**Hand-over after the visit: disinfection spray robot**

The customer runs disinfection rounds in hospitals, schools and stations. It owns its machines and pays for their repairs, so a worn or broken unit has to be swapped quickly on site. It wants an indoor mobile robot that drives a planned route by itself and spreads liquid disinfectant as a fine mist. With similar customers we expect 500 a year.

- Size at most 450 mm wide, 700 mm long and 1,400 mm high; at most 55 kg empty.
- Carries 16 litres (16 kg) of water-based disinfectant, including dilute hypochlorous acid. Staff refill it from a can, or at a tap without taking the robot there. It must be possible to drain it.
- At least 2.5 litres of mist an hour, adjustable. Droplets under 10 microns, so that floors stay dry.
- Mist leaves at least 1,100 mm above the floor, in a direction that staff can set. They also want to push on standard 75 mm pipe to lead it further.
- 1 m/s. 3.5 hours on a charge with the mist at half rate, at 110 W on average.
- Ramps up to 1 in 8 and door sills of 10 mm, fully loaded, sometimes on wet tiles.
- It sees people and obstacles ahead and to both sides. Standing staff work its screen.
- It charges at the customer's docks, made for 37 V batteries: 42 V, 3 A, two sprung contacts one above the other, 22 mm apart, their middle 123.5 mm above the floor.
- The emergency stop cuts wheels and mist even if one contact fails. A stopped or dead robot can be pushed on the level with less than 25 N.
- A fault in the liquid's feed must not flood the robot, with or without power.

Cost aim: 4,000 euro to build, and no more than 100,000 euro for all tooling. Processes and suppliers are open.

**Design reasoning**

**What the brief loads on the wheels**

I budget 46.5 kg empty, so 62.5 kg or 613 N filled. On a ramp of 1 in 8 that asks for 613 × 0.124 = 76 N, plus some 12 N of rolling drag. With 165 mm tyres each of two drive wheels needs 88 × 0.0825 / 2 = 3.6 N m.

The sill is harder. A 60 mm caster wheel needs 1.12 times its load to climb 10 mm. I estimate 175 N on the rear pair, so nearly 200 N of push, or 8 N m a wheel for a moment.

**Mist without wet floors**

A pump with pressure nozzles is simple, but ordinary nozzles give droplets of tens of microns. Air-blast nozzles get finer and need a compressor on the battery. I choose ultrasonic discs at 1.7 MHz. Their droplets follow from frequency and surface tension: 0.34 × (8π × 0.072 / (1,000 × (1.7 × 10⁶)²))^⅓ = 2.9 microns. Eight discs at 380 ml/h give 3.04 litres an hour.

Such discs want a few centimetres of liquid above them. In one vessel of 350 mm square, 16 litres would stand 130 mm deep and change all day. So I split the atomizer: a tank on top, and below it a housing with a shallow basin that a float valve keeps filled.

The tank stands on the robot's base, not inside it. That raises the filled centre of gravity from about 280 to 363 mm, but the drained tank lifts off to bare the basin, and the mist rises through a chimney in its middle without a pump. A spring of 0.9 N shuts the valve as soon as the tank leaves.

If the valve leaks, the tank's airtight cap saves us. Air enters only through a tube that ends 20 mm below the basin's rim. Rising liquid shuts the tube, and the flow stops without power. A hose and a cock on the front drain the basin.

A 60 mm fan blows air over the basin. The mist leaves by a 75 mm PVC pipe, 409 mm long, which puts the mouth's centre at 1,227 mm. The 45° elbow on top turns by hand, held by an O-ring's friction, and its open socket takes another 75 mm pipe.

**Six wheels on an uneven floor**

Four swivel casters carry the corners, and two drive wheels stand at the middle, so the robot turns on the spot. Fixed drive wheels would lose grip in any dip, so they are sprung, with 14 mm of travel down and 10 mm up.

A trailing arm would be cheaper. But 5 N m on a 100 mm arm adds or takes 50 N of a tyre's 150 N, depending on direction. I let each wheel slide on two upright 12 mm rods instead. With half the filled weight on one wheel, 306 N act 50 mm outside the rods. Over two rods and bushes 42 mm apart that is 182 N a bush; with 12 N m of drive torque the worst bush takes about 315 N, against 410 N rated.

Four springs of 2.3 N/mm, pressed 26 mm, give 240 N. With the wheels' own weight the tyres bear about 305 N. Stronger springs would grip better on sills, but the empty robot would rear on the ramp: I estimate 74 N m of weight holding the nose down, against 305 × 0.217 = 66 N m lifting it.

A geared motor would need room inboard and brings a gearbox to maintain. I take direct-drive hub motors, rated 5 N m and 12 peak, inside the 46 mm wide wheel; 1 m/s is only 116 rpm. Each turns on two 6002 bearings about a standing C45 axle. At the carrier's face 306 N × 37 mm bends the axle's flatted, bored section (about 294 mm³) with 39 MPa.

**A body without press tools**

The cost aim settles the processes. Pressed or injection-moulded covers of this size would eat the tooling money at 500 a year. Base, shell and platform are therefore laser-cut, bent and powder-coated steel, 1.5 to 3 mm thick. The mast is welded aluminium tube, because weight up there costs stability; it holds a 7 inch screen centred 976 mm above the floor.

Tank and mist housing are rotation moulded in polypropylene with 4 mm walls. One simple mould each gives a closed hollow body, the tank's chimney included. The process asks for 3° of draft and scatters in size. So the housing is 356 mm wide between gussets 360 apart, a soft hollow cord closes the seam, and the disc plate's O-ring sits in a groove milled in 4 mm stainless 316, where the moulding's thickness can't change its squeeze. Only smaller pieces such as elbow, collar, handles and top grille get injection moulds. Wheel housings, covers, carriers and guide blocks are turned or milled aluminium.

**Sight, power and wires**

The lidar looks out of a 51 mm slot round the front half of the shell. From its place the slot's ends lie 45° behind straight sideways, so it sees 270°. A depth camera and two ultrasonic sensors add to it.

The bought battery holds 37 V × 10.4 Ah = 385 Wh, so 110 W last 3.5 hours. Half-rate mist takes up to 2 A × 37 V = 74 W of that. Computers, screen, cameras, sensors and fan are rated at 35 W together, and level driving, with the motors' own drag, adds 17 N × 1 m/s = 17 W, so at full speed the sum may reach 126 W. Two copper strips at the dock's height stand 3 mm proud of the rear wall.

The stop button's two contacts each hold one of two relays in series, so either one cuts wheels and mist. The drivers then short the motor windings, which brakes the robot. For pushing, a toggle reached from under the floor opens two cores of each motor.

Motor leads leave through the hollow axles and loop to angled plugs under the floor, so the wheels can move. Head cables run down the centre post. The atomizer has two plugs with unlike pins. Holes in the deck have raised collars or closed nuts, so drips stay out of the base.

**Building and mending it**

Each wheel, with rods and springs, is assembled as one unit and held under the floor by four M6 screws, so an operator can swap it whole and repair it on a bench. If the motor's leads ended inside the base, the shell would have to come off first, so they end in one sealed plug under the floor. For the same reason the casters' stems screw from below, with thread lock, into nuts pressed into the floor plate. Next come casters, drivers, battery, sensors and two shelves with computer and boards. The shell goes over them with eight screws from below, and its leads are plugged through a hatch in the rear wall. Mast, platform, head and atomizer follow. For deeper service the shell lifts off again by the same eight screws.

**Check against the brief**

The holding brakes, the basin's overflow, the battery's hatch, the larger battery and the higher stop button called for below aren't in the model that follows yet, and hold up its release.

- Size: met, 386 mm wide with the casters swung outward, 614 mm from screen to nose, 1,255 mm high.
- Mass: met by the budget, 46.5 kg; the limit of 55 leaves 8.5 kg for what has to be added. Payload: met, 16 litres.
- Mist: 3.04 litres an hour by the discs' rating and 2.9 microns by calculation; both to be tested. Mouth height: met, 1,227 mm. 75 mm pipe: met.
- Speed: met, 1 m/s; at 116 rpm a motor that gives 5 N m at 3.3 A generates about 18 V, and a nearly empty battery still has 30 V. Running time: to be tested; 3.5 hours at 110 W, but only 3.1 if everything draws its rating at full speed. At full mist rate the sum may reach 200 W, which leaves only 1.9 hours. The current of the brakes called for below comes on top. So the battery must grow from 10.4 Ah to at least 126 × 3.5 / 37 = 11.9 Ah, plus the brakes' share.
- Ramp: met by the motors, 3.6 of 5 N m. The tyres need a friction of 88 / 305 = 0.29, which is to be tested on wet tiles.
- Sill: the motors manage it with 8 of their 12 N m, but from rest it takes a friction of 200 / 305 = 0.66. Dry floors should give that, which a trial must confirm; on wet tiles it is missed, and the robot needs a run-up. Even with larger casters a drive wheel needs 39.4 / 72.5 = 0.54 at the edge, so I ask the customer: may wet sills get wedges of 1 in 8?
- View: met, 270° by the lidar. Screen: met, 976 mm up. Dock: met, strips 22 mm apart with their middle at 123.5 mm. Refilling and draining: met, though a full tank weighs about 20 kg with its pipe. So an 8 litre can comes in the robot's box for the tap, and the tank is lifted only when drained.
- Stop: met by the circuit, but the button sits only 181 mm above the floor. ISO 13850 recommends 600 to 1,700 mm, so it must move up to the mast or head. Pushing: I expect 17 N; to be tested.
- Flooding: missed with the cap open, as the air tube's shut-off works only with the cap shut; that shut-off is to be tested with a leaking valve. With the tube in the basin's rear corner, the liquid would stand 156 × 0.125 = 19.5 mm higher at the front than at the tube, nose down on the ramp, so it would pass the rim there and reach the seam's cord. The tube therefore hangs near mid-basin, with the level switch behind it, and ends 20 mm under the rim. Nose down it needs 88 × 0.125 = 11 mm, nose up 98 × 0.125 = 12 mm, and some 4 mm for the 0.15 litres that still run into the 0.04 m² basin while a half-full tank's air thins by 1%. The switch's upper float starts 5 mm below the tube's end; whether it tells such a leak from a full tank's level is to be tested. Nose up the liquid stands 63 × 0.125 = 8 mm higher at the switch, so the navigation computer, which knows the ramps, heeds that float's report only on the level. Across the ramp the tube would need 217 × 0.125 = 27 mm, so I set the route planner to take ramps straight. For an open cap the basin needs an overflow that comes out beside the drain cock, its height and bore still to be worked out.
- Disinfectant: polypropylene and EPDM suit it; the stainless 316, above all in the crevice under the disc plate, and the feed valve's 304 spring are to be tested for corrosion, and the silicone disc seals, seam cord and drain hose for ageing.
- Quick swap on site: missed for the battery, else to be tested. Once the atomizer is drained and lifted off and the robot laid on its side, a wheel unit comes off with four screws and one plug, and a caster by its stem, all from below with the shell on. The stem's hexagon is only 4 mm high, so a flat 40 mm spanner comes in the robot's box. The battery wears too, but is reached only with the shell off. It needs a hatch in the floor under it, whose door and fastening are still to be worked out.
- Cost and tooling: not costed; suppliers' prices must be set against the 4,000 and 100,000 euro before release. Sheet steel, rotation moulding and cut pipe serve them.

One danger must go: there is no holding brake. After a stop on a steep ramp the robot creeps, by my estimate at up to 0.2 m/s. Each drive wheel needs a spring-applied brake with half as much torque again as the 76 × 0.0825 / 2 = 3.1 N m that just hold the robot, and with a hand release for pushing; its room and current have to be worked out.

design.py (build123d, millimetres) builds the pieces and their assembly, and ends with product, the parts list, where each made piece names the folder of its shop programs. Its other words: bodies: what moves as one, the first standing still; joins: how the copies of a body hold; joints: a tree, each at 0 in the pose drawn; stops: copies that meet at the end of a range; followers: pushed along until they touch; rolls: how it runs on the floor; springs: their two ends; cables: drawn only; order: each copy with the way it comes from, and how far; show: about six seconds of the product at work; along: threaded on before the wire is fixed; carries: the load of its use; yearly: how many are made in a year; spec: the ratings, loads, sizes and flows of such a product; drives: what moves each axis; tools: tool points with their payload. Part 1 of 5:

FILE: design.py
import functools
import math

from build123d import *

# The lidar looks forward along +y; the screen, stop button and charging strips face the rear, -y.

sin, cos, tan = (lambda a, f=f: f(math.radians(a)) for f in (math.sin, math.cos, math.tan))

# ---- Common
THIN, MID, THICK = 1.5, 2, 3  # sheet thicknesses; each bends at an inside radius of one thickness
PITCH = {3: 0.5, 4: 0.7, 5: 0.8, 6: 1, 10: 1.5}
CLEAR = {3: 3.4, 4: 4.5, 5: 5.5, 6: 6.6}
CLINCH = {3: (4.2, 6.3, 1.5), 4: (5.4, 7.9, 2), 5: (6.4, 8.7, 2), 6: (8.7, 11, 4), 10: (14, 17.4, 7.5)}  # shank, body, height
BLIND_NUT_L, BLIND_THREAD = 10, 7.5  # closed clinch nuts, behind the sheet
RIVET_NUT = {3: (5, 6, 7.5), 4: (6, 7, 8.5)}  # hole, countersunk head, length as set
SEALED_NUT_L = 15.5  # closed M4 rivet nut, as set
STANDOFF_D, STANDOFF_L = 4.2, 12
STUD_L, STUD_FLANGE, STUD_RELIEF = 16, 5.5, 6.2
INSERT_D, SMALL_INSERT_D = 5, 4  # holes for the M4 and M3 heat-set inserts
BOARD_T, BOARD_R = 1.6, 2
LEAD = 0.5  # lead-in chamfer

# ---- Shell; heights count from its lower edge
LENGTH, WIDTH = 540, 360
BASE_Z, SHELL_H = 105, 255
DECK_Z = BASE_Z + SHELL_H
NOSE_R = 22
SLOT_Y, SLOT_LOW, SLOT_HIGH = 24, 104, 155
TAB_W, TAB_H = 120, 39
PANEL_W, PANEL_H, PANEL_Z = 192, 86, 196
PANEL_SCREWS = [(x, z) for x in (-90.5, 90.5) for z in (-37.5, 37.5)]
HATCH_W, HATCH_H = 176, 70
PERF_D, PERF_PITCH, PERF_COLUMNS, PERF_ROWS, PERF_Z = 2.5, 4.2, 42, 6, -23
STOP_X, STOP_Z, STOP_D, STOP_DEEP, STOP_EAR = -78, 76, 58, 34.5, 39
WINDOW_W, WINDOW_H, WINDOW_Z, WINDOW_LAP, PANE_T = 62, 42, 91, 6, 2
DOCK_EAR, AERIAL_X = 35, -22
JACK_X, POWER_X, BUTTON_Z = 75, 111, 82
STRIP_L, STRIP_W, STRIP_T, STRIP_Z, STRIP_PITCH, STRIP_RIM, STRIP_PROUD = 84, 11, 9, 18.5, 22, 2.5, 2.5
STRIP_SCREW_X, HOLDER_STUD_X = 25, 52
TAG_X, TAG_T, TAG_L, TAG_WINDOW, LOCK_WASHER_T = -10, 0.6, 13, (30, 7.5), 0.8  # each terminal lies on its strip, in a window of the holder
HOLDER_L, HOLDER_W, HOLDER_T, HOLDER_BOSS = 115, 42, 8, 2
SONAR_X, SONAR_Z, SONAR_D = 15.5, -20, 19
EYE_W, EYE_H, EYE_Z = 80, 30, 37  # window of the depth camera
LUG_LEG, LUG_W, LUG_HOLE, LUG_ROWS = 22, 24, 14, (-236, -150, 150, 236)  # a lug before and behind each caster
WALL_X, WALL_Y = WIDTH / 2 - THIN, LENGTH / 2 - THIN  # inner faces
REAR_STUDS = [(STOP_X, STOP_Z - STOP_EAR), (STOP_X, STOP_Z + STOP_EAR), (-HOLDER_STUD_X, STRIP_Z), (HOLDER_STUD_X, STRIP_Z), (0, WINDOW_Z - DOCK_EAR), (0, WINDOW_Z + DOCK_EAR)]

# ---- Chassis
FLOOR_TOP = BASE_Z + THICK
FLOOR_GAP, NOTCH_W, NOTCH_Y = 0.7, 118, -244
CASTER_X, CASTER_Y, CASTER_TRAIL, CASTER_D, CASTER_W, CASTER_HOOD = 146, 196, 17, 60, 28, 66
CHEEK_Y, CHEEK_END = -150, 12
GUARD_SCREWS = [(x, y) for x in (-44, 44) for y in (-232, -192)]
FREE_Y, FREE_HOLE, FREE_CASE, FREE_BUSH, FREE_PIVOT, FREE_BAT, FREE_TILT = -218, 12.2, (38, 29, 20), 12, 7.8, 14, 11  # the free-wheel switch hangs behind the tab
FREE_POLES, FREE_ROW, FREE_TAG = (-14.25, -4.75, 4.75, 14.25), 7, 8  # its terminals
BATTERY, BATTERY_Y = (190, 70, 76), 138
STRAP_W, STRAP_LIP, PAD, PAD_T, PAD_SQUEEZED = 64, 18, (160, 54), 8, 5.4
STRAP_FOOT, STRAP_SCREWS = 19, [(x, y) for x in (-109, 109) for y in (-20, 20)]
LIDAR_Y, LIDAR_D, LIDAR_TURRET, LIDAR_BODY_H = 207, 62, 44, 30
LIDAR_HOLE = 68  # for its seal
MOUNT_W, MOUNT_L, MOUNT_H = 104, 56, SLOT_LOW + 1 - LIDAR_BODY_H - THICK
MOUNT_SCREWS = [(x, y) for x in (-64, 64) for y in (-16, 16)]
LIDAR_SCREWS = [(x, y) for x in (-17, 17) for y in (-14, 14)]
CAMERA_SCREW_X, CAMERA_Y = 22.5, MOUNT_L / 2 + 2 * MID + 1
WHEEL_PORTS = [(-45, -68), (45, -68)]  # sockets in the floor for the motors' plugs
PLUG_TAIL = 14  # each plug is angled, and takes its leads at the axle's height
SHELF_W, SHELF_BACK, SHELF_FRONT, SHELF_LIP, PILLAR_L = 252, -170, -6, 10, 80
PILLARS = [(s * x, y) for x, y in ((118, -160), (54, -16)) for s in (-1, 1)]
LOWER_SHELF_Z = FLOOR_TOP + PILLAR_L
UPPER_SHELF_Z = LOWER_SHELF_Z + THIN + PILLAR_L
COMPUTER, COMPUTER_Y, COMPUTER_EARS = (130, 100, 38), -118, [(x, y) for x in (-72, 72) for y in (-32, 32)]
SPEAKER, SPEAKER_X, SPEAKER_Y, SPEAKER_EAR = (70, 20, 30), -36, -160, 42

# ---- Circuit boards: size, place, and where each plug stands on them
BOARD_INSET = 4
DRIVER_SIZE, DRIVER_AT = (84, 100), [(-45, -150), (45, -150)]
DRIVER_PLUGS = {"supply": (-34, 2), "motor": (0, 44), "sensors": (14, -44), "bus": (-20, -44)}
# Both boards on the upper shelf have the main fuse and every plug that is pulled for service at the hatch.
POWER_SIZE, POWER_AT, POWER_MIDDLE = (140, 140), (42, -98), [(13, -49), (5, 64)]
POWER_PLUGS = {"stop": (-50, -62), "head": (-32, -62), "switch": (-19, -62), "dock": (-7, -62), "jack": (5, -62), "battery": (26, -62), "mist": (50, -62),
               "controller": (-63, 20), "computer": (-63, 48), "left": (-14, 62), "right": (24, 62)}
CONTROL_SIZE, CONTROL_AT = (76, 84), (-74, -126)
CONTROL_PLUGS = {"sonar left": (-19, -36), "dock": (0, -36), "sonar right": (19, -36), "mist": (32, -20), "supply": (32, 12), "left": (-12, 36), "right": (4, 36), "computer": (19, 36)}
MIST_SIZE = (140, 96)
MIST_PLUGS = {"supply": (63, -22), "fan": (63, 0), "knob": (63, 20), "signal": (-63, -22), "level": (-63, 0)}
MIST_CHANNELS = [(x, y) for y in (-1, 1) for x in (-42, -14, 14, 42)]
MIST_LEAD_Y = 42

# ---- Wheel unit; its origin is on the axle, between the guide rods
WHEEL_D, WHEEL_W, WHEEL_X, WHEEL_Y = 165, 46, 140, 4
AXLE_Z = WHEEL_D / 2
UNIT_X = 90
DROP, RISE = 14, 10
BOX_L, BOX_OUT, BOX_IN, BOX_LOW, BOX_TOP = 185, 178 - UNIT_X, 44 - UNIT_X, 39 - AXLE_Z, BASE_Z - AXLE_Z
TOWER_W, TOWER_TOP = 40, 95.5
BOX_FLANGE, BOX_FLANGE_W = (24, 64), 25
BOX_SCREWS = [(x, y) for x in (33, 55) for y in (-108, 108)]
ARCH_IN, ARCH_OUT, ARCH_L, ARCH_H = UNIT_X - TOWER_W / 2 - 2, WHEEL_X + WHEEL_W / 2 + 9, BOX_L + 7, 75  # inside the wheel arch
BLOCK_PLAY, BLOCK_LEAD = 0.5, 2  # in the bent and coated box
BLOCK_W, BLOCK_L, BLOCK_T, ROD_SEAT = 26, BOX_L - 2 * THICK - BLOCK_PLAY, 12, 6
ROD_D, ROD_Y, ROD_L, ROD_THREAD = 12, 50, TOWER_TOP - BOX_LOW - 2 * (BLOCK_T - ROD_SEAT), 21
ROD_SEAT_D, ROD_SINK = ROD_D + 0.08, 13.5  # ROD_SINK: countersink for ISO 10642 M6
BUSH_OD, BUSH_L, BUSH_SEAT, BUSH_PROUD = 21, 30, 21.03, 1  # LM12UU linear ball bushes, bonded with retaining compound
BUSH_SPAN, BUSH_GROOVE, BUSH_ROOT, BUSH_SEAL = 23, 1.3, 20, 17.4
CARRIER_L, CARRIER_H, CARRIER_LOW = 128, 70, -6.5
CLAMP_L, CLAMP_T, CLAMP_SCREW_Y = 48, 8, 15
RING_OD, RING_T = 24, CARRIER_LOW - BUSH_PROUD - DROP - BOX_LOW - BLOCK_T
SPRING_OD, SPRING_WIRE, SPRING_COILS, SPRING_FREE = 20, 2, 12, 89  # 2.3 N/mm, 61 N as fitted: the drive wheels bear 305 N
SPRING_Y, SPRING_POCKET, SPRING_DEEP, SPRING_SEAT = 24, 21, 40, 3  # in the carrier, and in the block
POCKET_DRAIN, POCKET_DRAIN_Y = 5, 28
SPRING_Z = CARRIER_LOW + CARRIER_H - SPRING_DEEP
SPRING_L = TOWER_TOP - BLOCK_T + SPRING_SEAT - SPRING_Z
BUFFER_L = TOWER_TOP - BLOCK_T - CARRIER_LOW - CARRIER_H - RISE

# ---- Hub motor; z runs outward along the axle from the tyre's inner face
MOTOR_X = WHEEL_X - WHEEL_W / 2 - UNIT_X
AXLE_D, AXLE_FLATS, AXLE_BORE, AXLE_BODY, AXLE_COLLAR = 15, 12, 8, 20, 24
AXLE_START, FLATS_END = -MOTOR_X - BLOCK_W / 2 - 2, -MOTOR_X + BLOCK_W / 2
LEAD_HOLE, LEAD_Z = 7, 11
BEARING_OD, BEARING_W = 32, 9  # 6002
INNER_BEARING_Z, OUTER_BEARING_Z, RELIEF_D, RELIEF_DEEP = -5, 39.5, 26, 1
WAVE_OD, WAVE_ID, WAVE_H = 18.6, 15.3, 0.7  # 33 N on the inner bearing; the wheel can shift 0.45 until it is flat
SEAL_OD, SEAL_W, SEAL_Z = 26, 7, -12.5
RIM_D, RIM_FLANGE, RIM_START, RIM_END, RIM_LIP = 130, 136, 4, 43, 3
BOSS_D, BOSS_END = 44, 53
STATOR_D, STATOR_BORE, STATOR_Z, STACK, SLOTS, COIL_END = 100, 64, 12, 20, 27, 4.5
MAGNET_OD, MAGNET_ID, MAGNET_Z, MAGNET_L, POLES = 112, 101.2, 11, 22, 30
GLUE_PLAY, PRESS = 0.06, 0.05
RING_PRESS, RING_SLIP = 0.02, 0.01  # the turning outer rings are tight, N7; the standing inner rings slide, g6
HOLLOW_D, SPIGOT_L, SPIGOT_ID = 106, 3, 105
COVER_PCD, COVER_SCREWS = 121, 6
HUB_LIP, HUB_POCKET, HUB_WEB_Z = 67, 56, 20
ENCODER_OD, ENCODER_ID, ENCODER_T = 48, 36, 3
READER_R, READER_ANGLE = 22, 42

# ---- Platform, frame and gussets
PLATFORM_BACK, PLATFORM_FRONT, PLATFORM_H, PLATFORM_FOOT = -216, 165, 27, 20
PLATFORM_SCREWS = [(-165, 177), (165, 177)]
NOTCH_AT, NOTCH_D = -90, 9
FRAME_H, FRAME_D, FRAME_R, POST_W, CENTRE_POST_W, TUBE_WALL, TUBE_R = 561, 30, 32, 40, 30, 2, 3
FRAME_Y, POST_X, POST_L = -LENGTH / 2 + FRAME_D / 2, (WIDTH - POST_W) / 2, FRAME_H - POST_W
RAIL_L, FOOT_D, FOOT_H, STUB_L = WIDTH - 2 * POST_W, 50, 20, 23
FOOT_Y = -LENGTH / 2 + FOOT_D / 2
FOOT_SCREWS = [(x, -242) for x in (-128, -27, 27, 128)]
ACCESS_D, WAY_D, WAY_Y = 9.5, 20, -250  # the head's cables run down the centre post
CABLE_COLLAR, PLUG_COLLAR, COLLAR_TUBE_WALL = (22, 14), (30, 32), 1.5  # tubes that stand up from every hole in the deck: across, high
COLLAR_PLAY, WELD_PLAY = 3, 0.2  # round a collar in what goes over it, and in the deck
USB_W, USB_H, USB_Z = 24, 6, 12
GUSSET = [(-267, 9), (-166, 9), (-166, 37), (-237, 99), (-267, 99)]
GUSSET_ROW = 19
POST_SCREWS = [(-251, GUSSET_ROW), (-251, 85)]
SKIRT_SCREWS = [(-206, GUSSET_ROW), (-173, GUSSET_ROW)]

# ---- Head; its origin is on the top rail
HEAD_W, HEAD_H, HEAD_FACE_Y, HEAD_BACK_Y, FACE_LEAN, BACK_LEAN = 204, 112, -93, 92, 30, 18
HEAD_RETURN_Y, HEAD_BEND_R = 66, 2.5
HEAD_TOP_R, HEAD_SEAM = 6.5, 1  # inside the two upper bends; the side panels lie that far inside the hood's edge
HOOD_SCREWS = [(x, y) for x in (-80, 80) for y in (-74, 74)]
HEAD_SCREW_X = 70
GLASS, LCD, SCREEN_UP = (190, 108, 1.2), (164, 97, 5), 61  # 7 inch display; SCREEN_UP along the face
TOWER_D, TOWER_H, TOWER_Y, TOWER_WALL, TOWER_FLOOR, LENS_PANE = 68, 48, 11, 3, 4, 65
TOWER_PCD, TOWER_WAY = 30, 12
GREEN_X = 65
TABLET_SIZE, TABLET_Y, TABLET_ROW = (100, 48), 38, -12
TABLET_PLUGS = {"service": -42, "screen": -31, "supply": -20, "network": 20, "camera": 31, "button": 42}

# ---- Atomizer; its origin is the middle of the mist housing's underside
MIST_Y, MIST_Z = -40, DECK_Z + PLATFORM_H + 6
SIDE, CHAMFER, ROTO = 356, 20, 4
DRAFT = 3  # on every core of the rotation moulds
HOUSING_H, HOUSING_SIDE_R, HOUSING_END_R, SEAM_R = 138, 38, 15, 1.5
STEP_W, STEP_R, STEP_DEEP, INSIDE_R = 312, 30, 13, 4
STEP_Z = HOUSING_H - STEP_DEEP
BASIN, BASIN_Y, BASIN_Z = (236, 180), -35, 69
PIPE_Y = -12
DISC_D, DISC_PITCH, DISC_SEAL, DISC_WINDOW = 20, 28, 24, 16
DISC_SEAL_H, DISC_POCKET, DISC_POCKET_DEEP = 7, 24.3, 5.6  # squeezed 20% in its pocket when the clamp meets the plate
CHAMBER_DEEP, LEAD_GROOVE = 9, 3  # room behind each disc, and the way out for its leads and for a leak
DISCS = [(x, y * DISC_PITCH / 2) for x, y in MIST_CHANNELS]
WELL, WELL_R, PLATE_T = (116, 60), 10, 4
PLATE_RING, PLATE_RING_R, PLATE_CORD, PLATE_GROOVE = (150, 94), 14, 3, (4, 2.3)  # O-ring 145 x 3; its groove alone sets the squeeze, 23%
DISC_STUDS = [(x, y) for x in (-64, 0, 64) for y in (-38, 38)]  # they draw the backing ring, and so the basin's floor, flat against the plate
BACKING, BACKING_R = (158, 102), 18
CLAMP_STUDS, NUT_WELL, NUT_WELL_DOWN = [(k * DISC_PITCH, 0) for k in (-1, 0, 1)], 13, 10  # they draw the clamp on to the plate, metal to metal
FLANGE, FLANGE_T, ISLAND, ISLAND_H = (148, 104), 3, (114, 58), STUD_L + 1  # of the disc clamp
COOLER, COOLER_Y, COOLER_PAD = (104, 12, 4), 22, 0.3  # ribs under the clamp, which take the transistors' heat to the liquid
MIST_POSTS = [(s * DISC_PITCH, t * COOLER_Y) for s in (-1, 1) for t in (-1, 1)]
PLATE, WING_X, WING_Y = (162, 106), (74, 110), -104  # the wing carries the float
PLATE_TOP, CLAMP_Z = BASIN_Z + PLATE_T, BASIN_Z - ISLAND_H - FLANGE_T
BAFFLE_W, BAFFLE_L, BAFFLE_H, BAFFLE_FOOT = 116, 64, 95, 14
LEVEL_AT, LEVEL_FLOATS, LEVEL_FLOAT_H = (-90, -98), (12, 31), 14  # the lower float reports a dry basin, the upper a feed valve that leaks
FAN_Y, FAN_S, FAN_T, FAN_FLANGE, FAN_PITCH, FAN_BORE = 95, 60, 25, 4, 50, 55
COWL_S, COWL_H, COWL_WALL, COWL_SILL, COWL_MOUTH = 64, 53, 2.5, 26, 44  # the sill lies 50 over the liquid
APRON_W, APRON_Y = 128, (-72, -COWL_S / 2 + 6)  # the cowl's foot reaches out over the basin, and turns back the wave of a hard stop
COWL_GASKET_T, COWL_Z = 2, STEP_Z + 1.4  # foam, squeezed 30%
DOOR, BOTTOM = (220, 260), (280, 326)
FEET = [(x, y) for x in (-128, 128) for y in (-152, 152)]
BOTTOM_SCREWS = [(-128, 0), (128, 0)]
FOOT_OD, FOOT_T, PEG_D, PEG_L = 22, 4.5, 14, 7
SOCKETS = [(-72, 105), (72, 105)]  # clear of what may drip from the fan
DRIP_HOLES = [(0, PIPE_Y), (0, FAN_Y)]
DIAL, DIAL_Z, DIAL_HOLE, KNOB_X = (200, 72), 72, (168, 46), 56
DIAL_SCREWS = [(x, z) for x in (-92, 92) for z in (-28, 28)]
AIR_FILTER = (110, 45, 6)

# ---- Drain: a hose from the basin to a cock in the housing's front
DRAIN_AT, COCK_Z = (-96, 20), 24
TAIL_HEAD, TAIL_FLANGE, TAIL_FLANGE_T, TAIL_NECK_L, TAIL_L = 14, 22, 2, 8, 21
BARB_D, BARB_NECK, BARB_TIP, BARB_BORE = 8.8, 8.2, 7.4, 6
HOSE_D, HOSE_BORE, HOSE_CLIP_W = 12, 8, 6
COCK_THREAD, COCK_THREAD_L, COCK_BARB_L, COCK_BODY, COCK_BODY_L, COCK_BALL, COCK_BALL_Z, COCK_NECK = 14, 12, 15, 18, 26, 10, 16, 13
HOSE_TOP, HOSE_END, HOSE_R = BASIN_Z - ROTO - TAIL_FLANGE_T, SIDE / 2 - COCK_THREAD_L, BASIN_Z - TAIL_L - COCK_Z

# ---- Tank; heights count from the seam
TANK_H, TANK_R = 223, 32
PLINTH_PLAY, PLINTH_H = 2, 7
SEAM_CORD, SEAM_WALL, SEAM_HIGH = 9, 0.5, STEP_DEEP - PLINTH_H + 0.2  # hollow cord in the step's corner; the plinth flattens it by 3 with 11 N, and two mouldings scatter by 1.6
AIR_TUBE_AT, AIR_TUBE_D, AIR_TUBE_WALL, AIR_TUBE_Z = (-96, -30), 12, 1.5, (-33, 210)  # the tank's only vent, which a rising basin shuts
HOOD, HOOD_Y, HOOD_H = (144, 200), 34, 45  # mist chamber under the tank
CHIMNEY_D, TANK_PARTING = 72, 155  # at the top; it is narrowest where the mould parts
TANK_FOOT_D, TANK_FOOT_L = 40, 32  # longer than the valve and the air tube
BASIN_FEET = [(-40, -100), (40, -100)]  # they hang in the basin; set down, the tank stands on them and on its plinth
FILL_AT, FILL_WELL, FILL_DEEP, FILL_D, FILL_BORE, FILL_THREAD, FILL_NECK_H, CAP_D = (68, 58), 72, 20, 50, 46, 54, 14, 63
FILL_THROAT, FILL_LEDGE, CAP_SKIRT = 42, 12.5, 10  # the strainer hangs on a ledge in the neck, so that the cap's liner shuts on the neck's own rim
GRIP_W, GRIP_DEEP, GRIP_Z, GRIP_R = 274, 30, 162, 18
GRIP_Y = -SIDE / 2 + GRIP_DEEP
GRIP_DROPS = (0, 3)  # rear and front; the front grip lies level with the tank's top
HANDLE_T, HANDLE_DRAFT, LIP_R, LIP_Z = 3, 1, 24, -21.5
HANDLE_SCREWS, HANDLE_SCREW_Z = (-105, -35, 35, 105), 188
GRILLE_W, GRILLE_FRONT, GRILLE_T, GRILLE_BORDER, RIB_PITCH, RIB_W, RIB_H, RIB_SLANT = 266, 114, 3, 13, 16, 2, 1, 45
GRILLE_SINK = 0.3  # the screws' heads lie this far under the top
GRILLE_SCREWS = [(s * 126.5, -132 + 48 * k) for s in (-1, 1) for k in range(6)] + [(x, 108) for x in (-72, -24, 24, 72)]
SIGHT, SIGHT_Z, SIGHT_LAP = (14, 116), 95, 5
FULL_Z, TICK_PITCH = 149, 17.5  # 16 litres, and 2 litres a tick
COLLAR_D, COLLAR_TOP, COLLAR_BAND, COLLAR_H, COLLAR_WALL, COLLAR_SEAT, COLLAR_PEG = 126, 86, 7, 38, 2.5, 6, 20
COLLAR_Z = MIST_Z + HOUSING_H + TANK_H + GRILLE_T
COLLAR_PCD, COLLAR_BOSS, COLLAR_BOSS_DEEP, COLLAR_DRAFT = 100, 8, 6, 0.6  # four screws hold the collar from under the grille
PEG_OD, SLEEVE_ID, SLEEVE_OD, SLEEVE_L = 64, 63.6, 66, 14  # the collar's peg and its lip seal
SLEEVE_LIPS, LIP_SWEEP, LIP_PRESS = (6, 12), 2.5, 0.3  # how deep the lips' roots lie in the chimney; free, they reach 1.2 past its wall
PIPE_D, PIPE_WALL, PIPE_L = 75, 2.3, 409
ELBOW_OD, ELBOW_BORE, ELBOW_SOCKET, ELBOW_BODY, ELBOW_WALL, ELBOW_R, ELBOW_ANGLE = 79, 75.4, 37, 73, 2, 38, 45
ELBOW_SEAT, MOUTH_SEAT = 34.5, 3
NOZZLE_RING, NOZZLE_RING_DOWN, CORD, RING_GROOVE = 73, 12, 1.5, 2  # O-ring in a groove under the pipe's end, squeezed 12%
ELBOW_Z = COLLAR_Z + COLLAR_SEAT + PIPE_L - ELBOW_SEAT

# ---- Feed valve and float; the valve's heights count from the top of its flange
VALVE_HOLE, VALVE_BOSS, VALVE_BOSS_T, VALVE_THREAD, VALVE_PITCH = 32, 40, 6, 24, 2  # M24 x 2
GASKET_T, GASKET_SQUEEZED = 2, 1.6
VALVE_X, VALVE_Y, VALVE_Z = 90, -98, HOUSING_H - PLINTH_H - VALVE_BOSS_T - GASKET_SQUEEZED
VALVE_LIP, VALVE_SEAT, VALVE_FLANGE, VALVE_FLANGE_T, VALVE_RELIEF, VALVE_RELIEF_W = 9, 12, 36, 7, 21, 3.15
VALVE_BORE, VALVE_FLOOR, VALVE_PORT, VALVE_PORT_Z, VALVE_GUIDE, VALVE_LOW = 8, -5.5, 4, -3.5, 6.8, -15.2
STEM_D, STEM_END, POPPET_D, POPPET_T, SEAT_T = 4, -21, 13, 2.5, 1.5
CLIP_Z, CLIP_T, CLIP_GROOVE, CLIP_WASHER = -19.5, 0.6, 3.2, 0.8  # DIN 6799
VALVE_SPRING = {"wire": 0.5, "outer": 8.5, "active_coils": 7, "free_length": 17}  # 0.9 N when shut; the tank's liquid presses the same way
TAPPET_ARM, TAPPET_GAP = 16, 1.8  # the gap with the float up; a full tank's floor sags 1.2 at most
TAPPET_D, TAPPET_HEAD, TAPPET_L = 16, 3.5, 12  # DIN 653 M4; its flat head stays under the stem wherever the tank lies in its step
SHIM_T, SHIMS = 0.8, 2  # none to four washers under the tappet's head set the gap for each tank
LEVER_W, LEVER_TOP, LEVER_TAIL, LEVER_NOSE, FLOAT_ARM, FLOAT_DROP = 26, 6.8, -32, 90, 80, 10
TAPPET_TOP = LEVER_TOP + SHIMS * SHIM_T + TAPPET_HEAD
PIVOT_Y, PIVOT_Z, PIN_D = VALVE_Y + TAPPET_ARM, VALVE_Z + STEM_END - TAPPET_GAP - TAPPET_TOP, 3
VALVE_LIFT = round((TAPPET_ARM + STEM_D / 2 - LEAD) * tan(FLOAT_DROP) + TAPPET_TOP * (1 / cos(FLOAT_DROP) - 1) - TAPPET_GAP, 2)
VALVE_SPRING_Z = CLIP_Z + CLIP_T + CLIP_WASHER + VALVE_LIFT
VALVE_SPRING_L = -VALVE_FLANGE_T - VALVE_SPRING_Z
CHEEK_X, BRACKET_L, BRACKET_FOOT, BRACKET_OVER = LEVER_W / 2 + 0.5, 24, 9, 6
FLOAT, FLOAT_BOSS = (46, 100, 24), 7.5  # its weight and the lever's press the stem with 1.5 N after friction

UP, DOWN, FRONT, BACK, RIGHT, LEFT = (0, 0, 1), (0, 0, -1), (0, 1, 0), (0, -1, 0), (1, 0, 0), (-1, 0, 0)
ON, UNDER = (Align.CENTER, Align.CENTER, Align.MIN), (Align.CENTER, Align.CENTER, Align.MAX)


def at(x, y, z, way=UP):
    """A place whose z axis points that way."""
    return Location(Plane((x, y, z), x_dir=FRONT if way[0] else RIGHT, z_dir=way))


def moved(points, x, y):
    return [(a + x, b + y) for a, b in points]


def square(pitch):
    return [(x, y) for x in (-pitch / 2, pitch / 2) for y in (-pitch / 2, pitch / 2)]


def circle(d, count, start=0):
    return [(d / 2 * cos(start + 360 * k / count), d / 2 * sin(start + 360 * k / count)) for k in range(count)]


def board_holes(size):
    return [(s * (size[0] / 2 - BOARD_INSET), t * (size[1] / 2 - BOARD_INSET)) for s in (-1, 1) for t in (-1, 1)]


def outline(points):
    """A face with these corners."""
    with BuildSketch() as face:
        with BuildLine():
            Polyline(*points, close=True)
        make_face()
    return face.sketch


def strip(points, t, r=None):
    """The section of a bent sheet: points run along its middle, r is the inside radius, or one for each bend."""
    radii = r if isinstance(r, list) else [r or t] * (len(points) - 2)
    with BuildSketch() as section:
        with BuildLine():
            FilletPolyline(*points, radius=[inside + t / 2 for inside in radii])
        trace(line_width=t)
    return section.sketch


def holes(points, d):
    return Sketch([Pos(x, y) * Face(Wire.make_circle(d / 2)) for x, y in points])


def frame(size, r, width):
    """A band of that width inside a rounded rectangle."""
    with BuildSketch() as band:
        RectangleRounded(*size, r)
        RectangleRounded(size[0] - 2 * width, size[1] - 2 * width, r - width, mode=Mode.SUBTRACT)
    return band.sketch


def turned(profile):
    """A profile of (radius, z) points, revolved about z."""
    with BuildPart() as part:
        with BuildSketch(Plane.XZ):
            add(outline(profile))
        revolve(axis=Axis.Z)
    return part.part


def tapped(d, deep):
    """What drill and tap take out below z = 0: the thread, three pitches more, and the point."""
    core, end = (d - PITCH[d]) / 2, deep + 3 * PITCH[d]
    return turned([(0, 0), (d / 2, 0), (d / 2, -deep), (core, -deep), (core, -end), (0, -end - core / tan(70))])


def plate(width, length, t, r, *cuts):
    """A flat rounded plate with patterns of holes, each (points, diameter)."""
    with BuildPart() as part:
        with BuildSketch():
            RectangleRounded(width, length, r)
            for points, d in cuts:
                add(holes(points, d), mode=Mode.SUBTRACT)
        extrude(amount=t)
    return part.part


def ring(outer, inner, t):
    with BuildPart() as part:
        Cylinder(outer / 2, t, align=ON)
        Cylinder(inner / 2, t, align=ON, mode=Mode.SUBTRACT)
    return part.part


def hat(width, height, foot, t):
    """The section of a top hat that stands on z = 0; width and height are outside."""
    leg, top = (width - t) / 2, height - t / 2
    return strip([(-leg - foot, t / 2), (-leg, t / 2), (-leg, top), (leg, top), (leg, t / 2), (leg + foot, t / 2)], t)


# ======== Chassis

def floor_nuts():
    """The M4 nuts under the floor plate."""
    return PILLARS + moved(STRAP_SCREWS, 0, BATTERY_Y) + moved(MOUNT_SCREWS, 0, LIDAR_Y)


def lug_screws():
    return [(s * (WALL_X - LUG_HOLE), y) for y in LUG_ROWS for s in (-1, 1)]


def make_floor_plate():
    x, y = WALL_X - FLOOR_GAP, WALL_Y - FLOOR_GAP
    with BuildPart() as part:
        with BuildSketch() as blank:
            Rectangle(2 * x, 2 * y)
            fillet(blank.vertices().group_by(Axis.Y)[-1], NOSE_R - THIN - FLOOR_GAP)
            fillet(blank.vertices().group_by(Axis.Y)[0], 2)
            with Locations((0, -y)):  # passes the strip holder and the sensors in the tab
                RectangleRounded(NOTCH_W, 2 * (y + NOTCH_Y), 4, mode=Mode.SUBTRACT)
            for s in (-1, 1):
                with Locations((s * (ARCH_IN + ARCH_OUT) / 2, WHEEL_Y)):  # wheel and guide tower
                    RectangleRounded(ARCH_OUT - ARCH_IN, ARCH_L, 3, mode=Mode.SUBTRACT)
                add(holes([(s * (UNIT_X + a), WHEEL_Y + b) for a, b in BOX_SCREWS], CLINCH[6][0]), mode=Mode.SUBTRACT)
                add(holes([(s * CASTER_X, -CASTER_Y), (s * CASTER_X, CASTER_Y)], CLINCH[10][0]), mode=Mode.SUBTRACT)
            add(holes(lug_screws(), CLEAR[6]), mode=Mode.SUBTRACT)  # M5, with play for the welded lugs
            add(holes([(0, FREE_Y)], FREE_HOLE), mode=Mode.SUBTRACT)
            add(holes(WHEEL_PORTS, 16.2), mode=Mode.SUBTRACT)
            add(holes(floor_nuts() + GUARD_SCREWS, CLINCH[4][0]), mode=Mode.SUBTRACT)
            for place in DRIVER_AT:
                add(holes(moved(board_holes(DRIVER_SIZE), *place), STANDOFF_D), mode=Mode.SUBTRACT)
        extrude(amount=THICK)
    return part.part


def make_wheel_arch():  # welded tight at its corners and to the floor plate
    width, top = ARCH_OUT - ARCH_IN, ARCH_H + THIN / 2
    x, y = (width + THIN) / 2, (ARCH_L + THIN) / 2
    with BuildPart() as part:
        with BuildSketch(Plane.XZ):
            add(strip([(-x, 0), (-x, top), (x, top), (x, 0)], THIN))
        extrude(amount=ARCH_L / 2 - THIN, both=True)
        with Locations((-x, 0, 0), (x, 0, 0)):  # the long walls run on to close the corners
            Box(THIN, ARCH_L + 2 * THIN, ARCH_H - THIN, align=ON)
        with BuildSketch(Plane.YZ):
            add(strip([(-y, 0), (-y, top), (y, top), (y, 0)], THIN))
        extrude(amount=width / 2 - THIN, both=True)
    return part.part


def make_tab_guard():
    x = (TAB_W - THIN) / 2
    with BuildPart() as part:
        with BuildSketch(Plane.XZ.offset(-CHEEK_Y)):
            add(strip([(-x, -TAB_H), (-x, -THIN / 2), (x, -THIN / 2), (x, -TAB_H)], THIN))
        extrude(amount=WALL_Y + CHEEK_Y)
        with BuildSketch(Plane.YZ):  # the cheeks taper forward, and reach back to the tab
            add(outline([(-WALL_Y, -TAB_H), (CHEEK_Y, -CHEEK_END), (CHEEK_Y, 0), (NOTCH_Y, 0), (NOTCH_Y, -2 * THIN - 1), (-WALL_Y, -2 * THIN - 1)]))
        extrude(amount=TAB_W, both=True, mode=Mode.INTERSECT)
        extrude(holes(GUARD_SCREWS, CLEAR[4]), amount=THIN, both=True, mode=Mode.SUBTRACT)
        extrude(holes([(0, FREE_Y)], FREE_HOLE), amount=THIN, both=True, mode=Mode.SUBTRACT)
    return part.part


def make_battery_guard():
    height, y = BATTERY[2] + PAD_SQUEEZED + THIN, BATTERY[1] / 2 + 0.5 + THIN / 2
    with BuildPart() as part:
        with BuildSketch(Plane.XZ):
            add(hat(BATTERY[0] + 1 + 2 * THIN, height, STRAP_FOOT, THIN))
        extrude(amount=STRAP_W / 2, both=True)
        with BuildSketch(Plane.YZ):  # lips before and behind the pack
            add(strip([(-y, height - STRAP_LIP), (-y, height - THIN / 2), (y, height - THIN / 2), (y, height - STRAP_LIP)], THIN))
        extrude(amount=BATTERY[0] / 2 - 35, both=True)
        extrude(holes(STRAP_SCREWS, CLEAR[4]), amount=THIN, mode=Mode.SUBTRACT)
    return part.part


def make_battery_pad():
    return plate(*PAD, PAD_T, 3)


def make_lidar_mount():
    eye = EYE_Z - THICK
    with BuildPart() as part:
        with BuildSketch(Plane.XZ):
            add(hat(MOUNT_W, MOUNT_H, 22, MID))
        extrude(amount=MOUNT_L / 2, both=True)
        with BuildSketch(Plane.YZ):  # apron for the depth camera
            add(strip([(0, MOUNT_H - MID / 2), (CAMERA_Y - MID / 2, MOUNT_H - MID / 2), (CAMERA_Y - MID / 2, eye - 10)], MID))
        extrude(amount=CAMERA_SCREW_X + 10, both=True)
        extrude(holes(MOUNT_SCREWS, CLEAR[4]), amount=MID, mode=Mode.SUBTRACT)
        extrude(holes(LIDAR_SCREWS, CLEAR[3]), amount=MOUNT_H, mode=Mode.SUBTRACT)
        with BuildSketch(Plane.XZ):
            add(holes([(-CAMERA_SCREW_X, eye), (CAMERA_SCREW_X, eye)], CLEAR[3]))
        extrude(amount=-CAMERA_Y, mode=Mode.SUBTRACT)
    return part.part


def shelf(lips, *cuts):
    """lips: 1 where they are turned up, -1 down."""
    x, edge = (SHELF_W - THIN) / 2, THIN / 2 + lips * (SHELF_LIP - THIN / 2)
    with BuildPart() as part:
        with BuildSketch(Plane.XZ.offset(-SHELF_FRONT)):
            add(strip([(-x, edge), (-x, THIN / 2), (x, THIN / 2), (x, edge)], THIN))
        extrude(amount=SHELF_FRONT - SHELF_BACK)
        for points, d in ((PILLARS, CLEAR[4]), *cuts):
            extrude(holes(points, d), amount=THIN, mode=Mode.SUBTRACT)
    return part.part


def shelf_posts():
    return moved(board_holes(POWER_SIZE) + POWER_MIDDLE, *POWER_AT) + moved(board_holes(CONTROL_SIZE), *CONTROL_AT)


def computer_screws():
    return moved(COMPUTER_EARS, 0, COMPUTER_Y)


def speaker_screws():
    return [(SPEAKER_X + s * SPEAKER_EAR, SPEAKER_Y) for s in (-1, 1)]


def make_lower_shelf():
    return shelf(1, (computer_screws(), CLINCH[3][0]))


def make_upper_shelf():
    return shelf(-1, (shelf_posts(), STANDOFF_D), (speaker_screws(), CLINCH[3][0]))


# ======== Shell: three U-shaped walls, the slot's lining and the deck, welded tight and ground flush

def wall(end, height, r):
    x, y = (WIDTH - THIN) / 2, end * (LENGTH - THIN) / 2
    with BuildPart() as part:
        extrude(strip([(-x, SLOT_Y), (-x, y), (x, y), (x, SLOT_Y)], THIN, r), amount=height, dir=UP)
    return part.part


def make_rear_shell():
    rear = Plane.XZ.offset(WALL_Y)
    with BuildPart() as part:
        add(wall(-1, SHELL_H, THIN))
        with BuildSketch(rear):
            Rectangle(TAB_W, TAB_H, align=(Align.CENTER, Align.MAX))
        extrude(amount=THIN)
        with BuildSketch(rear):
            with Locations((0, PANEL_Z)):
                RectangleRounded(HATCH_W, HATCH_H, 6)
            with Locations((0, WINDOW_Z)):
                RectangleRounded(WINDOW_W, WINDOW_H, 1)
            with Locations((0, STRIP_Z - STRIP_PITCH / 2), (0, STRIP_Z + STRIP_PITCH / 2)):
                SlotOverall(STRIP_L + 2 * STRIP_RIM + 0.6, STRIP_W + 2 * STRIP_RIM + 0.6)
            add(holes(moved(PANEL_SCREWS, 0, PANEL_Z), CLINCH[3][0]))
            add(holes([(STOP_X, STOP_Z)], STOP_D))
            add(holes([(JACK_X, BUTTON_Z)], 12.2))
            add(holes([(POWER_X, BUTTON_Z)], 22.2))
            add(holes([(-SONAR_X, SONAR_Z), (SONAR_X, SONAR_Z)], SONAR_D + 0.2))
        extrude(amount=THIN, mode=Mode.SUBTRACT)
    return part.part


def make_lower_nose():
    with BuildPart() as part:
        add(wall(1, SLOT_LOW, NOSE_R - THIN))
        with BuildSketch(Plane.XZ.offset(-LENGTH / 2)):
            with Locations((0, EYE_Z)):
                RectangleRounded(EYE_W, EYE_H, 1)
        extrude(amount=THIN, mode=Mode.SUBTRACT)
    return part.part


def make_upper_nose():
    return wall(1, SHELL_H - SLOT_HIGH, THIN)


def slot_plan(start, r):
    with BuildSketch() as plan:
        with Locations((0, start)):
            Rectangle(2 * WALL_X, WALL_Y - start, align=(Align.CENTER, Align.MIN))
        fillet(plan.vertices().group_by(Axis.Y)[-1], r)
    return plan.sketch


def make_slot_floor():
    back = SLOT_Y - THIN / 2
    with BuildPart() as part:
        with BuildSketch(Plane.YZ):
            add(strip([(back, SLOT_HIGH - SLOT_LOW + THIN), (back, -THIN / 2), (WALL_Y, -THIN / 2)], THIN))
        extrude(amount=WALL_X, both=True)
        extrude(slot_plan(0, NOSE_R - THIN), amount=SLOT_LOW, both=True, mode=Mode.INTERSECT)
        extrude(holes([(0, LIDAR_Y)], LIDAR_HOLE), amount=THIN, both=True, mode=Mode.SUBTRACT)
    return part.part


def make_slot_ceiling():
    with BuildPart() as part:
        extrude(slot_plan(SLOT_Y, THIN), amount=THIN)
    return part.part


def plug_ways(play):
    """Holes for the plugs' collars."""
    return moved(SOCKETS, 0, MIST_Y), PLUG_COLLAR[0] + play


def make_deck():
    return plate(2 * WALL_X, 2 * WALL_Y, MID, THIN, (FOOT_SCREWS, CLINCH[5][0]), (PLATFORM_SCREWS, CLINCH[4][0]), ([(0, WAY_Y)], CABLE_COLLAR[0] + WELD_PLAY), plug_ways(WELD_PLAY))


def make_cable_collar():
    return ring(CABLE_COLLAR[0], CABLE_COLLAR[0] - 2 * COLLAR_TUBE_WALL, CABLE_COLLAR[1])


def make_plug_collar():
    return ring(PLUG_COLLAR[0], PLUG_COLLAR[0] - 2 * COLLAR_TUBE_WALL, PLUG_COLLAR[1])


def make_shell_lug():
    with BuildPart() as part:
        with BuildSketch(Plane.XZ):
            add(strip([(MID / 2, LUG_LEG), (MID / 2, MID / 2), (LUG_LEG, MID / 2)], MID))
        extrude(amount=LUG_W / 2, both=True)
        extrude(holes([(LUG_HOLE, 0)], CLINCH[5][0]), amount=MID, mode=Mode.SUBTRACT)
    return part.part


def make_service_panel():
    grid = [((i - (PERF_COLUMNS - 1) / 2) * PERF_PITCH, PERF_Z + (k - (PERF_ROWS - 1) / 2) * PERF_PITCH) for i in range(PERF_COLUMNS) for k in range(PERF_ROWS)]
    return plate(PANEL_W, PANEL_H, THIN, 4, (PANEL_SCREWS, CLEAR[3]), (grid, PERF_D))


def make_stop_cup():
    wall_t, mouth, floor = 2.5, STOP_D / 2, STOP_D / 2 - STOP_DEEP * tan(3)
    ears = [(0, -STOP_EAR), (0, STOP_EAR)]
    with BuildPart() as part:
        with BuildSketch():
            Circle(mouth + 4)
            SlotCenterToCenter(2 * STOP_EAR, 20, rotation=90)
        extrude(amount=3)
        add(turned([(0, 0), (mouth + wall_t, 0), (floor + wall_t, STOP_DEEP + 1), (floor + wall_t - 1.5, STOP_DEEP + wall_t), (0, STOP_DEEP + wall_t)]))
        Cone(mouth, floor, STOP_DEEP, align=ON, mode=Mode.SUBTRACT)
        Cylinder(16.2 / 2, 2 * STOP_DEEP, align=ON, mode=Mode.SUBTRACT)
        extrude(holes(ears, CLEAR[4]), amount=3, mode=Mode.SUBTRACT)
        extrude(holes(ears, STUD_RELIEF), amount=1.2, mode=Mode.SUBTRACT)  # clears the studs' weld flanges
    return part.part


def make_rear_window():
    return plate(WINDOW_W + 2 * WINDOW_LAP, WINDOW_H + 2 * WINDOW_LAP, PANE_T, 2)


def make_front_window():
    return plate(EYE_W + 2 * WINDOW_LAP, EYE_H + 2 * WINDOW_LAP, PANE_T, 2)


def make_strip_holder():
    rows, studs = [(0, -STRIP_PITCH / 2), (0, STRIP_PITCH / 2)], [(-HOLDER_STUD_X, 0), (HOLDER_STUD_X, 0)]
    with BuildPart() as part:
        with BuildSketch():
            RectangleRounded(HOLDER_L, HOLDER_W, 4)
        extrude(amount=-HOLDER_T)
        with BuildSketch():  # rims that pass through the shell and keep the strips off it
            with Locations(*rows):
                SlotOverall(STRIP_L + 2 * STRIP_RIM, STRIP_W + 2 * STRIP_RIM)
        extrude(amount=HOLDER_BOSS)
        with BuildSketch(Plane.XY.offset(HOLDER_BOSS)):
            with Locations(*rows):
                SlotOverall(STRIP_L + 0.3, STRIP_W + 0.3)
        extrude(amount=STRIP_PROUD - STRIP_T, mode=Mode.SUBTRACT)
        with BuildSketch():
            with Locations(*rows):
                SlotOverall(*TAG_WINDOW)
            add(holes([(x, y) for _, y in rows for x in (-STRIP_SCREW_X, STRIP_SCREW_X)], CLEAR[3]))
        extrude(amount=-HOLDER_T, mode=Mode.SUBTRACT)
        extrude(holes(studs, CLEAR[4]), amount=-HOLDER_T, mode=Mode.SUBTRACT)
        extrude(holes(studs, STUD_RELIEF), amount=-1.2, mode=Mode.SUBTRACT)
    return part.part


def make_charging_strip():
    with BuildPart() as part:
        with BuildSketch():
            SlotOverall(STRIP_L, STRIP_W)
        extrude(amount=STRIP_T)
        fillet(part.edges().group_by(Axis.Z)[-1], 2)
        with Locations(*[at(x, 0, 0, DOWN) for x in (-STRIP_SCREW_X, TAG_X, STRIP_SCREW_X)]):
            add(tapped(3, 5.5), mode=Mode.SUBTRACT)
    return part.part


# ======== Suspension

def make_wheel_box():
    x, y, (near, far) = BOX_OUT - THICK / 2, (BOX_L - THICK) / 2, BOX_FLANGE
    relief, tower = BOX_TOP - 2 * THICK - 2, TOWER_W / 2
    with BuildPart() as part:
        with BuildSketch(Plane.XY.offset(BOX_LOW)):
            add(strip([(BOX_IN, -y), (x, -y), (x, y), (BOX_IN, y)], THICK))
        extrude(amount=TOWER_TOP - BOX_LOW)
        with BuildSketch(Plane.XZ):  # each end wall rises as a tower for the upper block
            add(outline([(BOX_IN, BOX_LOW), (BOX_OUT, BOX_LOW), (BOX_OUT, BOX_TOP), (far + 4, BOX_TOP), (far + 4, relief), (tower, relief), (tower, TOWER_TOP), (-tower, TOWER_TOP), (-tower, BOX_TOP), (BOX_IN, BOX_TOP)]))
        extrude(amount=BOX_L, both=True, mode=Mode.INTERSECT)
        with BuildSketch(Plane.YZ.offset(near)):  # flanges under the floor plate
            for s in (-1, 1):
                add(strip([(s * y, 0), (s * y, BOX_TOP - THICK / 2), (s * (BOX_L / 2 + BOX_FLANGE_W), BOX_TOP - THICK / 2)], THICK))
        extrude(amount=far - near)
        extrude(holes(BOX_SCREWS, CLEAR[6]), amount=BOX_TOP, mode=Mode.SUBTRACT)
        with BuildSketch(Plane.XZ):
            add(holes([(0, BOX_LOW + BLOCK_T / 2), (0, TOWER_TOP - BLOCK_T / 2)], CLEAR[5]))
        extrude(amount=BOX_L, both=True, mode=Mode.SUBTRACT)
    return part.part


def make_guide_block():
    with BuildPart() as part:
        Box(BLOCK_W, BLOCK_L, BLOCK_T, align=ON)
        chamfer(part.edges().filter_by(Axis.Z), BLOCK_LEAD)
        with Locations((0, -ROD_Y, BLOCK_T), (0, ROD_Y, BLOCK_T)):
            CounterSinkHole(ROD_SEAT_D / 2, ROD_SEAT_D / 2 + LEAD, ROD_SEAT, counter_sink_angle=90)
        with Locations(at(0, -ROD_Y, 0, DOWN), at(0, ROD_Y, 0, DOWN)):
            CounterSinkHole(CLEAR[6] / 2, ROD_SINK / 2, counter_sink_angle=90)
        with Locations((0, -SPRING_Y, BLOCK_T), (0, SPRING_Y, BLOCK_T)):
            Hole(SPRING_POCKET / 2, SPRING_SEAT)
        with Locations((0, 0, BLOCK_T)):  # M6 for the bump stop
            Hole(3)
        with Locations(at(0, -BLOCK_L / 2, BLOCK_T / 2, BACK), at(0, BLOCK_L / 2, BLOCK_T / 2, FRONT)):
            add(tapped(5, 12), mode=Mode.SUBTRACT)
    return part.part


def make_guide_rod():
    with BuildPart() as part:
        Cylinder(ROD_D / 2, ROD_L, align=ON)
        chamfer(part.edges().filter_by(GeomType.CIRCLE), 1)
        with Locations(at(0, 0, ROD_L), at(0, 0, 0, DOWN)):
            add(tapped(6, ROD_THREAD), mode=Mode.SUBTRACT)
    return part.part

def make_wheel_carrier():
    with BuildPart() as part:
        Box(BLOCK_W, CARRIER_L, CARRIER_H, align=ON)
        chamfer(part.edges().filter_by(Axis.Z), 3)
        Box(BLOCK_W, AXLE_FLATS + 0.06, AXLE_D / 2 - CARRIER_LOW, align=ON, mode=Mode.SUBTRACT)  # fork for the axle's flats
        chamfer(part.edges().filter_by(Axis.X).group_by(Axis.Z)[0].filter_by_position(Axis.Y, -AXLE_FLATS, AXLE_FLATS), LEAD)
        with Locations(*[at(0, y, z, way) for y in (-ROD_Y, ROD_Y) for z, way in ((0, DOWN), (CARRIER_H, UP))]):
            CounterSinkHole(BUSH_SEAT / 2, BUSH_SEAT / 2 + LEAD, counter_sink_angle=90)
        with Locations((0, -SPRING_Y, CARRIER_H), (0, SPRING_Y, CARRIER_H)):
            CounterSinkHole(SPRING_POCKET / 2, SPRING_POCKET / 2 + LEAD, SPRING_DEEP, counter_sink_angle=90)
        extrude(holes([(0, -POCKET_DRAIN_Y), (0, POCKET_DRAIN_Y)], POCKET_DRAIN), amount=CARRIER_H, mode=Mode.SUBTRACT)
        with Locations(at(0, -CLAMP_SCREW_Y, 0, DOWN), at(0, CLAMP_SCREW_Y, 0, DOWN)):
            add(tapped(5, 13), mode=Mode.SUBTRACT)
    return part.part


def make_axle_clamp():
    with BuildPart() as part:
        Box(BLOCK_W, CLAMP_L, CLAMP_T, align=ON)
        with Locations((0, -CLAMP_SCREW_Y, CLAMP_T), (0, CLAMP_SCREW_Y, CLAMP_T)):
            CounterSinkHole(CLEAR[5] / 2, 11.2 / 2, counter_sink_angle=90)
    return part.part


def make_stop_ring():
    return ring(RING_OD, ROD_D + 0.4, RING_T)


def make_wheel_spring():
    return ring(SPRING_OD, SPRING_OD - 2 * SPRING_WIRE, SPRING_L)


# ======== Hub motor

def axle_profile():
    r, body, collar, seat = (AXLE_D - RING_SLIP) / 2, AXLE_BODY / 2, AXLE_COLLAR / 2, (AXLE_BODY + PRESS) / 2
    inner, end, hub_end = INNER_BEARING_Z + BEARING_W + WAVE_H, OUTER_BEARING_Z + BEARING_W - 0.5, STATOR_Z + STACK
    return [(r - 1, AXLE_START), (r, AXLE_START + 2), (r, inner), (body, inner), (body, HUB_WEB_Z - 3), (collar, HUB_WEB_Z - 3), (collar, HUB_WEB_Z), (seat, HUB_WEB_Z), (seat, hub_end),
            (body - 0.5, hub_end + 2), (body - 0.5, OUTER_BEARING_Z), (r, OUTER_BEARING_Z), (r, end - LEAD), (r - LEAD, end)]


def make_axle():  # the stator hub's seat is knurled, and drawn plain
    skin, bottom = axle_profile(), LEAD_Z + 4
    with BuildPart() as part:
        add(turned([(AXLE_BORE / 2, AXLE_START), *skin, (0, skin[-1][1]), (0, bottom + AXLE_BORE / 2 / tan(70)), (AXLE_BORE / 2, bottom)]))
        with Locations(*[(s * (AXLE_FLATS / 2 + 2), 0, FLATS_END) for s in (-1, 1)]):
            Box(4, AXLE_D, FLATS_END - AXLE_START, align=UNDER, mode=Mode.SUBTRACT)
        with Locations(at(0, 0, LEAD_Z, RIGHT)):  # the leads enter the bore here
            Cylinder(LEAD_HOLE / 2, AXLE_COLLAR, mode=Mode.SUBTRACT)
    return part.part


def reader_screws():
    return [(READER_R * cos(180 + s * READER_ANGLE), READER_R * sin(180 + s * READER_ANGLE)) for s in (-1, 1)]


def make_stator_hub():
    r, bore, end = (STATOR_BORE - GLUE_PLAY) / 2, AXLE_BODY / 2, STATOR_Z + STACK
    with BuildPart() as part:
        add(turned([(bore + LEAD, HUB_WEB_Z), (HUB_POCKET / 2, HUB_WEB_Z), (HUB_POCKET / 2, STATOR_Z - 2), (HUB_LIP / 2, STATOR_Z - 2), (HUB_LIP / 2, STATOR_Z), (r, STATOR_Z),
                    (r, end - LEAD), (r - LEAD, end), (bore, end), (bore, HUB_WEB_Z + LEAD)]))
        extrude(holes(reader_screws(), 3), amount=end, mode=Mode.SUBTRACT)
    return part.part


def housing_bore():
    seat, floor, shoulder = (MAGNET_OD + GLUE_PLAY) / 2, OUTER_BEARING_Z + BEARING_W, MAGNET_Z + MAGNET_L
    tight = (BEARING_OD - RING_PRESS) / 2
    return [(seat + LEAD, RIM_START), (seat, RIM_START + LEAD), (seat, shoulder), (HOLLOW_D / 2, shoulder), (HOLLOW_D / 2, OUTER_BEARING_Z),
            (tight + LEAD, OUTER_BEARING_Z), (tight, OUTER_BEARING_Z + LEAD), (tight, floor), (RELIEF_D / 2, floor), (RELIEF_D / 2, floor + RELIEF_DEEP)]


def housing_back():
    return [(BOSS_D / 2 - 2, BOSS_END), (BOSS_D / 2, BOSS_END - 2), (BOSS_D / 2, RIM_END), (RIM_FLANGE / 2, RIM_END), (RIM_FLANGE / 2, RIM_END - RIM_LIP)]


def housing_rim():
    return [(RIM_D / 2 - LEAD, RIM_START), (RIM_D / 2, RIM_START + LEAD), (RIM_D / 2, RIM_END - RIM_LIP), (RIM_FLANGE / 2, RIM_END - RIM_LIP)]


def make_wheel_housing():
    bore = housing_bore()
    with BuildPart() as part:
        add(turned([*bore, (0, bore[-1][1]), (0, BOSS_END), *housing_back(), *housing_rim()[-2::-1]]))
        with Locations(*[at(x, y, RIM_START, DOWN) for x, y in circle(COVER_PCD, COVER_SCREWS)]):
            add(tapped(4, 10), mode=Mode.SUBTRACT)
    return part.part


def cover_bore():
    top, recess, seat = RIM_START + SPIGOT_L, (ENCODER_OD + GLUE_PLAY) / 2, (BEARING_OD - RING_PRESS) / 2
    return [(SPIGOT_ID / 2, top), (SPIGOT_ID / 2, RIM_START + 1), (recess, RIM_START + 1), (recess, RIM_START), (seat + LEAD, RIM_START), (seat, RIM_START - LEAD),
            (seat, INNER_BEARING_Z), (SEAL_OD / 2, INNER_BEARING_Z), (SEAL_OD / 2, SEAL_Z + LEAD), (SEAL_OD / 2 + LEAD, SEAL_Z)]


def cover_spigot():
    r, top = MAGNET_OD / 2, RIM_START + SPIGOT_L
    return [(r - LEAD, top), (r, top - LEAD), (r, RIM_START), (RIM_FLANGE / 2, RIM_START)]


def cover_back():
    return [(BOSS_D / 2 - 2, SEAL_Z), (BOSS_D / 2, SEAL_Z + 2), (BOSS_D / 2, 0), (RIM_FLANGE / 2, 0)]


def make_wheel_cover():
    with BuildPart() as part:
        add(turned([*cover_bore(), *cover_back(), *cover_spigot()[::-1]]))
        extrude(holes(circle(COVER_PCD, COVER_SCREWS), CLEAR[4]), amount=RIM_START, mode=Mode.SUBTRACT)
    return part.part


def make_tyre():
    seat, lip = (RIM_D + GLUE_PLAY) / 2, RIM_FLANGE / 2 + 0.2
    with BuildPart() as part:
        with BuildSketch(Plane.XZ) as section:
            add(outline([(lip, 0), (WHEEL_D / 2, 0), (WHEEL_D / 2, WHEEL_W), (lip, WHEEL_W), (lip, RIM_END - RIM_LIP), (seat, RIM_END - RIM_LIP), (seat, RIM_START), (lip, RIM_START)]))
            fillet(section.vertices().group_by(Axis.X)[-1], 5)
        revolve(axis=Axis.Z)
    return part.part


# ======== Platform and frame

def make_platform():
    x, top, back, front = (WIDTH - MID) / 2, PLATFORM_H - MID / 2, PLATFORM_BACK + MID / 2, PLATFORM_FRONT - MID / 2
    flat, middle = PLATFORM_FRONT - PLATFORM_BACK - 4 * MID, (PLATFORM_FRONT + PLATFORM_BACK) / 2
    with BuildPart() as part:
        with BuildSketch(Plane.XZ.offset(-middle)):
            add(strip([(-x, 0), (-x, top), (x, top), (x, 0)], MID))
        extrude(amount=flat / 2, both=True)
        with Locations((-x, middle, 0), (x, middle, 0)):  # the side skirts run on to close the corners
            Box(MID, PLATFORM_FRONT - PLATFORM_BACK, PLATFORM_H - 2 * MID, align=ON)
        with BuildSketch(Plane.YZ):
            add(strip([(back, 0), (back, top), (front, top), (front, MID / 2), (PLATFORM_FRONT + PLATFORM_FOOT, MID / 2)], MID))
        extrude(amount=WIDTH / 2 - 2 * MID, both=True)
        extrude(holes(PLATFORM_SCREWS, CLEAR[4]), amount=MID, mode=Mode.SUBTRACT)
        extrude(holes(moved(FEET, 0, MIST_Y), PEG_D + 1), amount=PLATFORM_H, mode=Mode.SUBTRACT)
        extrude(holes(*plug_ways(COLLAR_PLAY)), amount=PLATFORM_H, mode=Mode.SUBTRACT)
        with BuildSketch(Plane.YZ):
            add(holes(SKIRT_SCREWS, CLINCH[3][0]))
        extrude(amount=WIDTH, both=True, mode=Mode.SUBTRACT)
        with BuildSketch(Plane.YZ):  # cable notch in the right skirt
            with Locations((NOTCH_AT, 0)):
                SlotOverall(2 * NOTCH_D + 2, NOTCH_D, rotation=90)
        extrude(amount=WIDTH, mode=Mode.SUBTRACT)
    return part.part


def tube(w, h, length, plane=Plane.XY):
    with BuildPart() as part:
        with BuildSketch(plane):
            RectangleRounded(w, h, TUBE_R)
            RectangleRounded(w - 2 * TUBE_WALL, h - 2 * TUBE_WALL, TUBE_R - TUBE_WALL, mode=Mode.SUBTRACT)
        extrude(amount=length)
    return part.part


def side_post(side):
    with BuildPart() as part:
        add(tube(POST_W, FRAME_D, POST_L))
        with Locations(*[at(side * POST_W / 2, y - FRAME_Y, z, (side, 0, 0)) for y, z in POST_SCREWS]):
            CounterSinkHole(RIVET_NUT[3][0] / 2, RIVET_NUT[3][1] / 2, 2 * TUBE_WALL, counter_sink_angle=90)
    return part.part


def make_left_post():
    return side_post(-1)


def make_right_post():
    return side_post(1)


def make_centre_post():
    return tube(CENTRE_POST_W, FRAME_D, POST_L - FOOT_H)


def make_top_rail():
    with BuildPart() as part:
        add(tube(FRAME_D, POST_W, RAIL_L, Plane.YZ.offset(-RAIL_L / 2)))
        Cylinder(WAY_D / 2, POST_W, mode=Mode.SUBTRACT)
        with Locations((-HEAD_SCREW_X, 0, POST_W / 2), (HEAD_SCREW_X, 0, POST_W / 2)):
            CounterSinkHole(RIVET_NUT[4][0] / 2, RIVET_NUT[4][1] / 2, 2 * TUBE_WALL, counter_sink_angle=90)
        with BuildSketch(Plane.XZ):
            with Locations((0, USB_Z)):
                RectangleRounded(USB_W + 0.2, USB_H + 0.2, 2)
        extrude(amount=FRAME_D, mode=Mode.SUBTRACT)
    return part.part
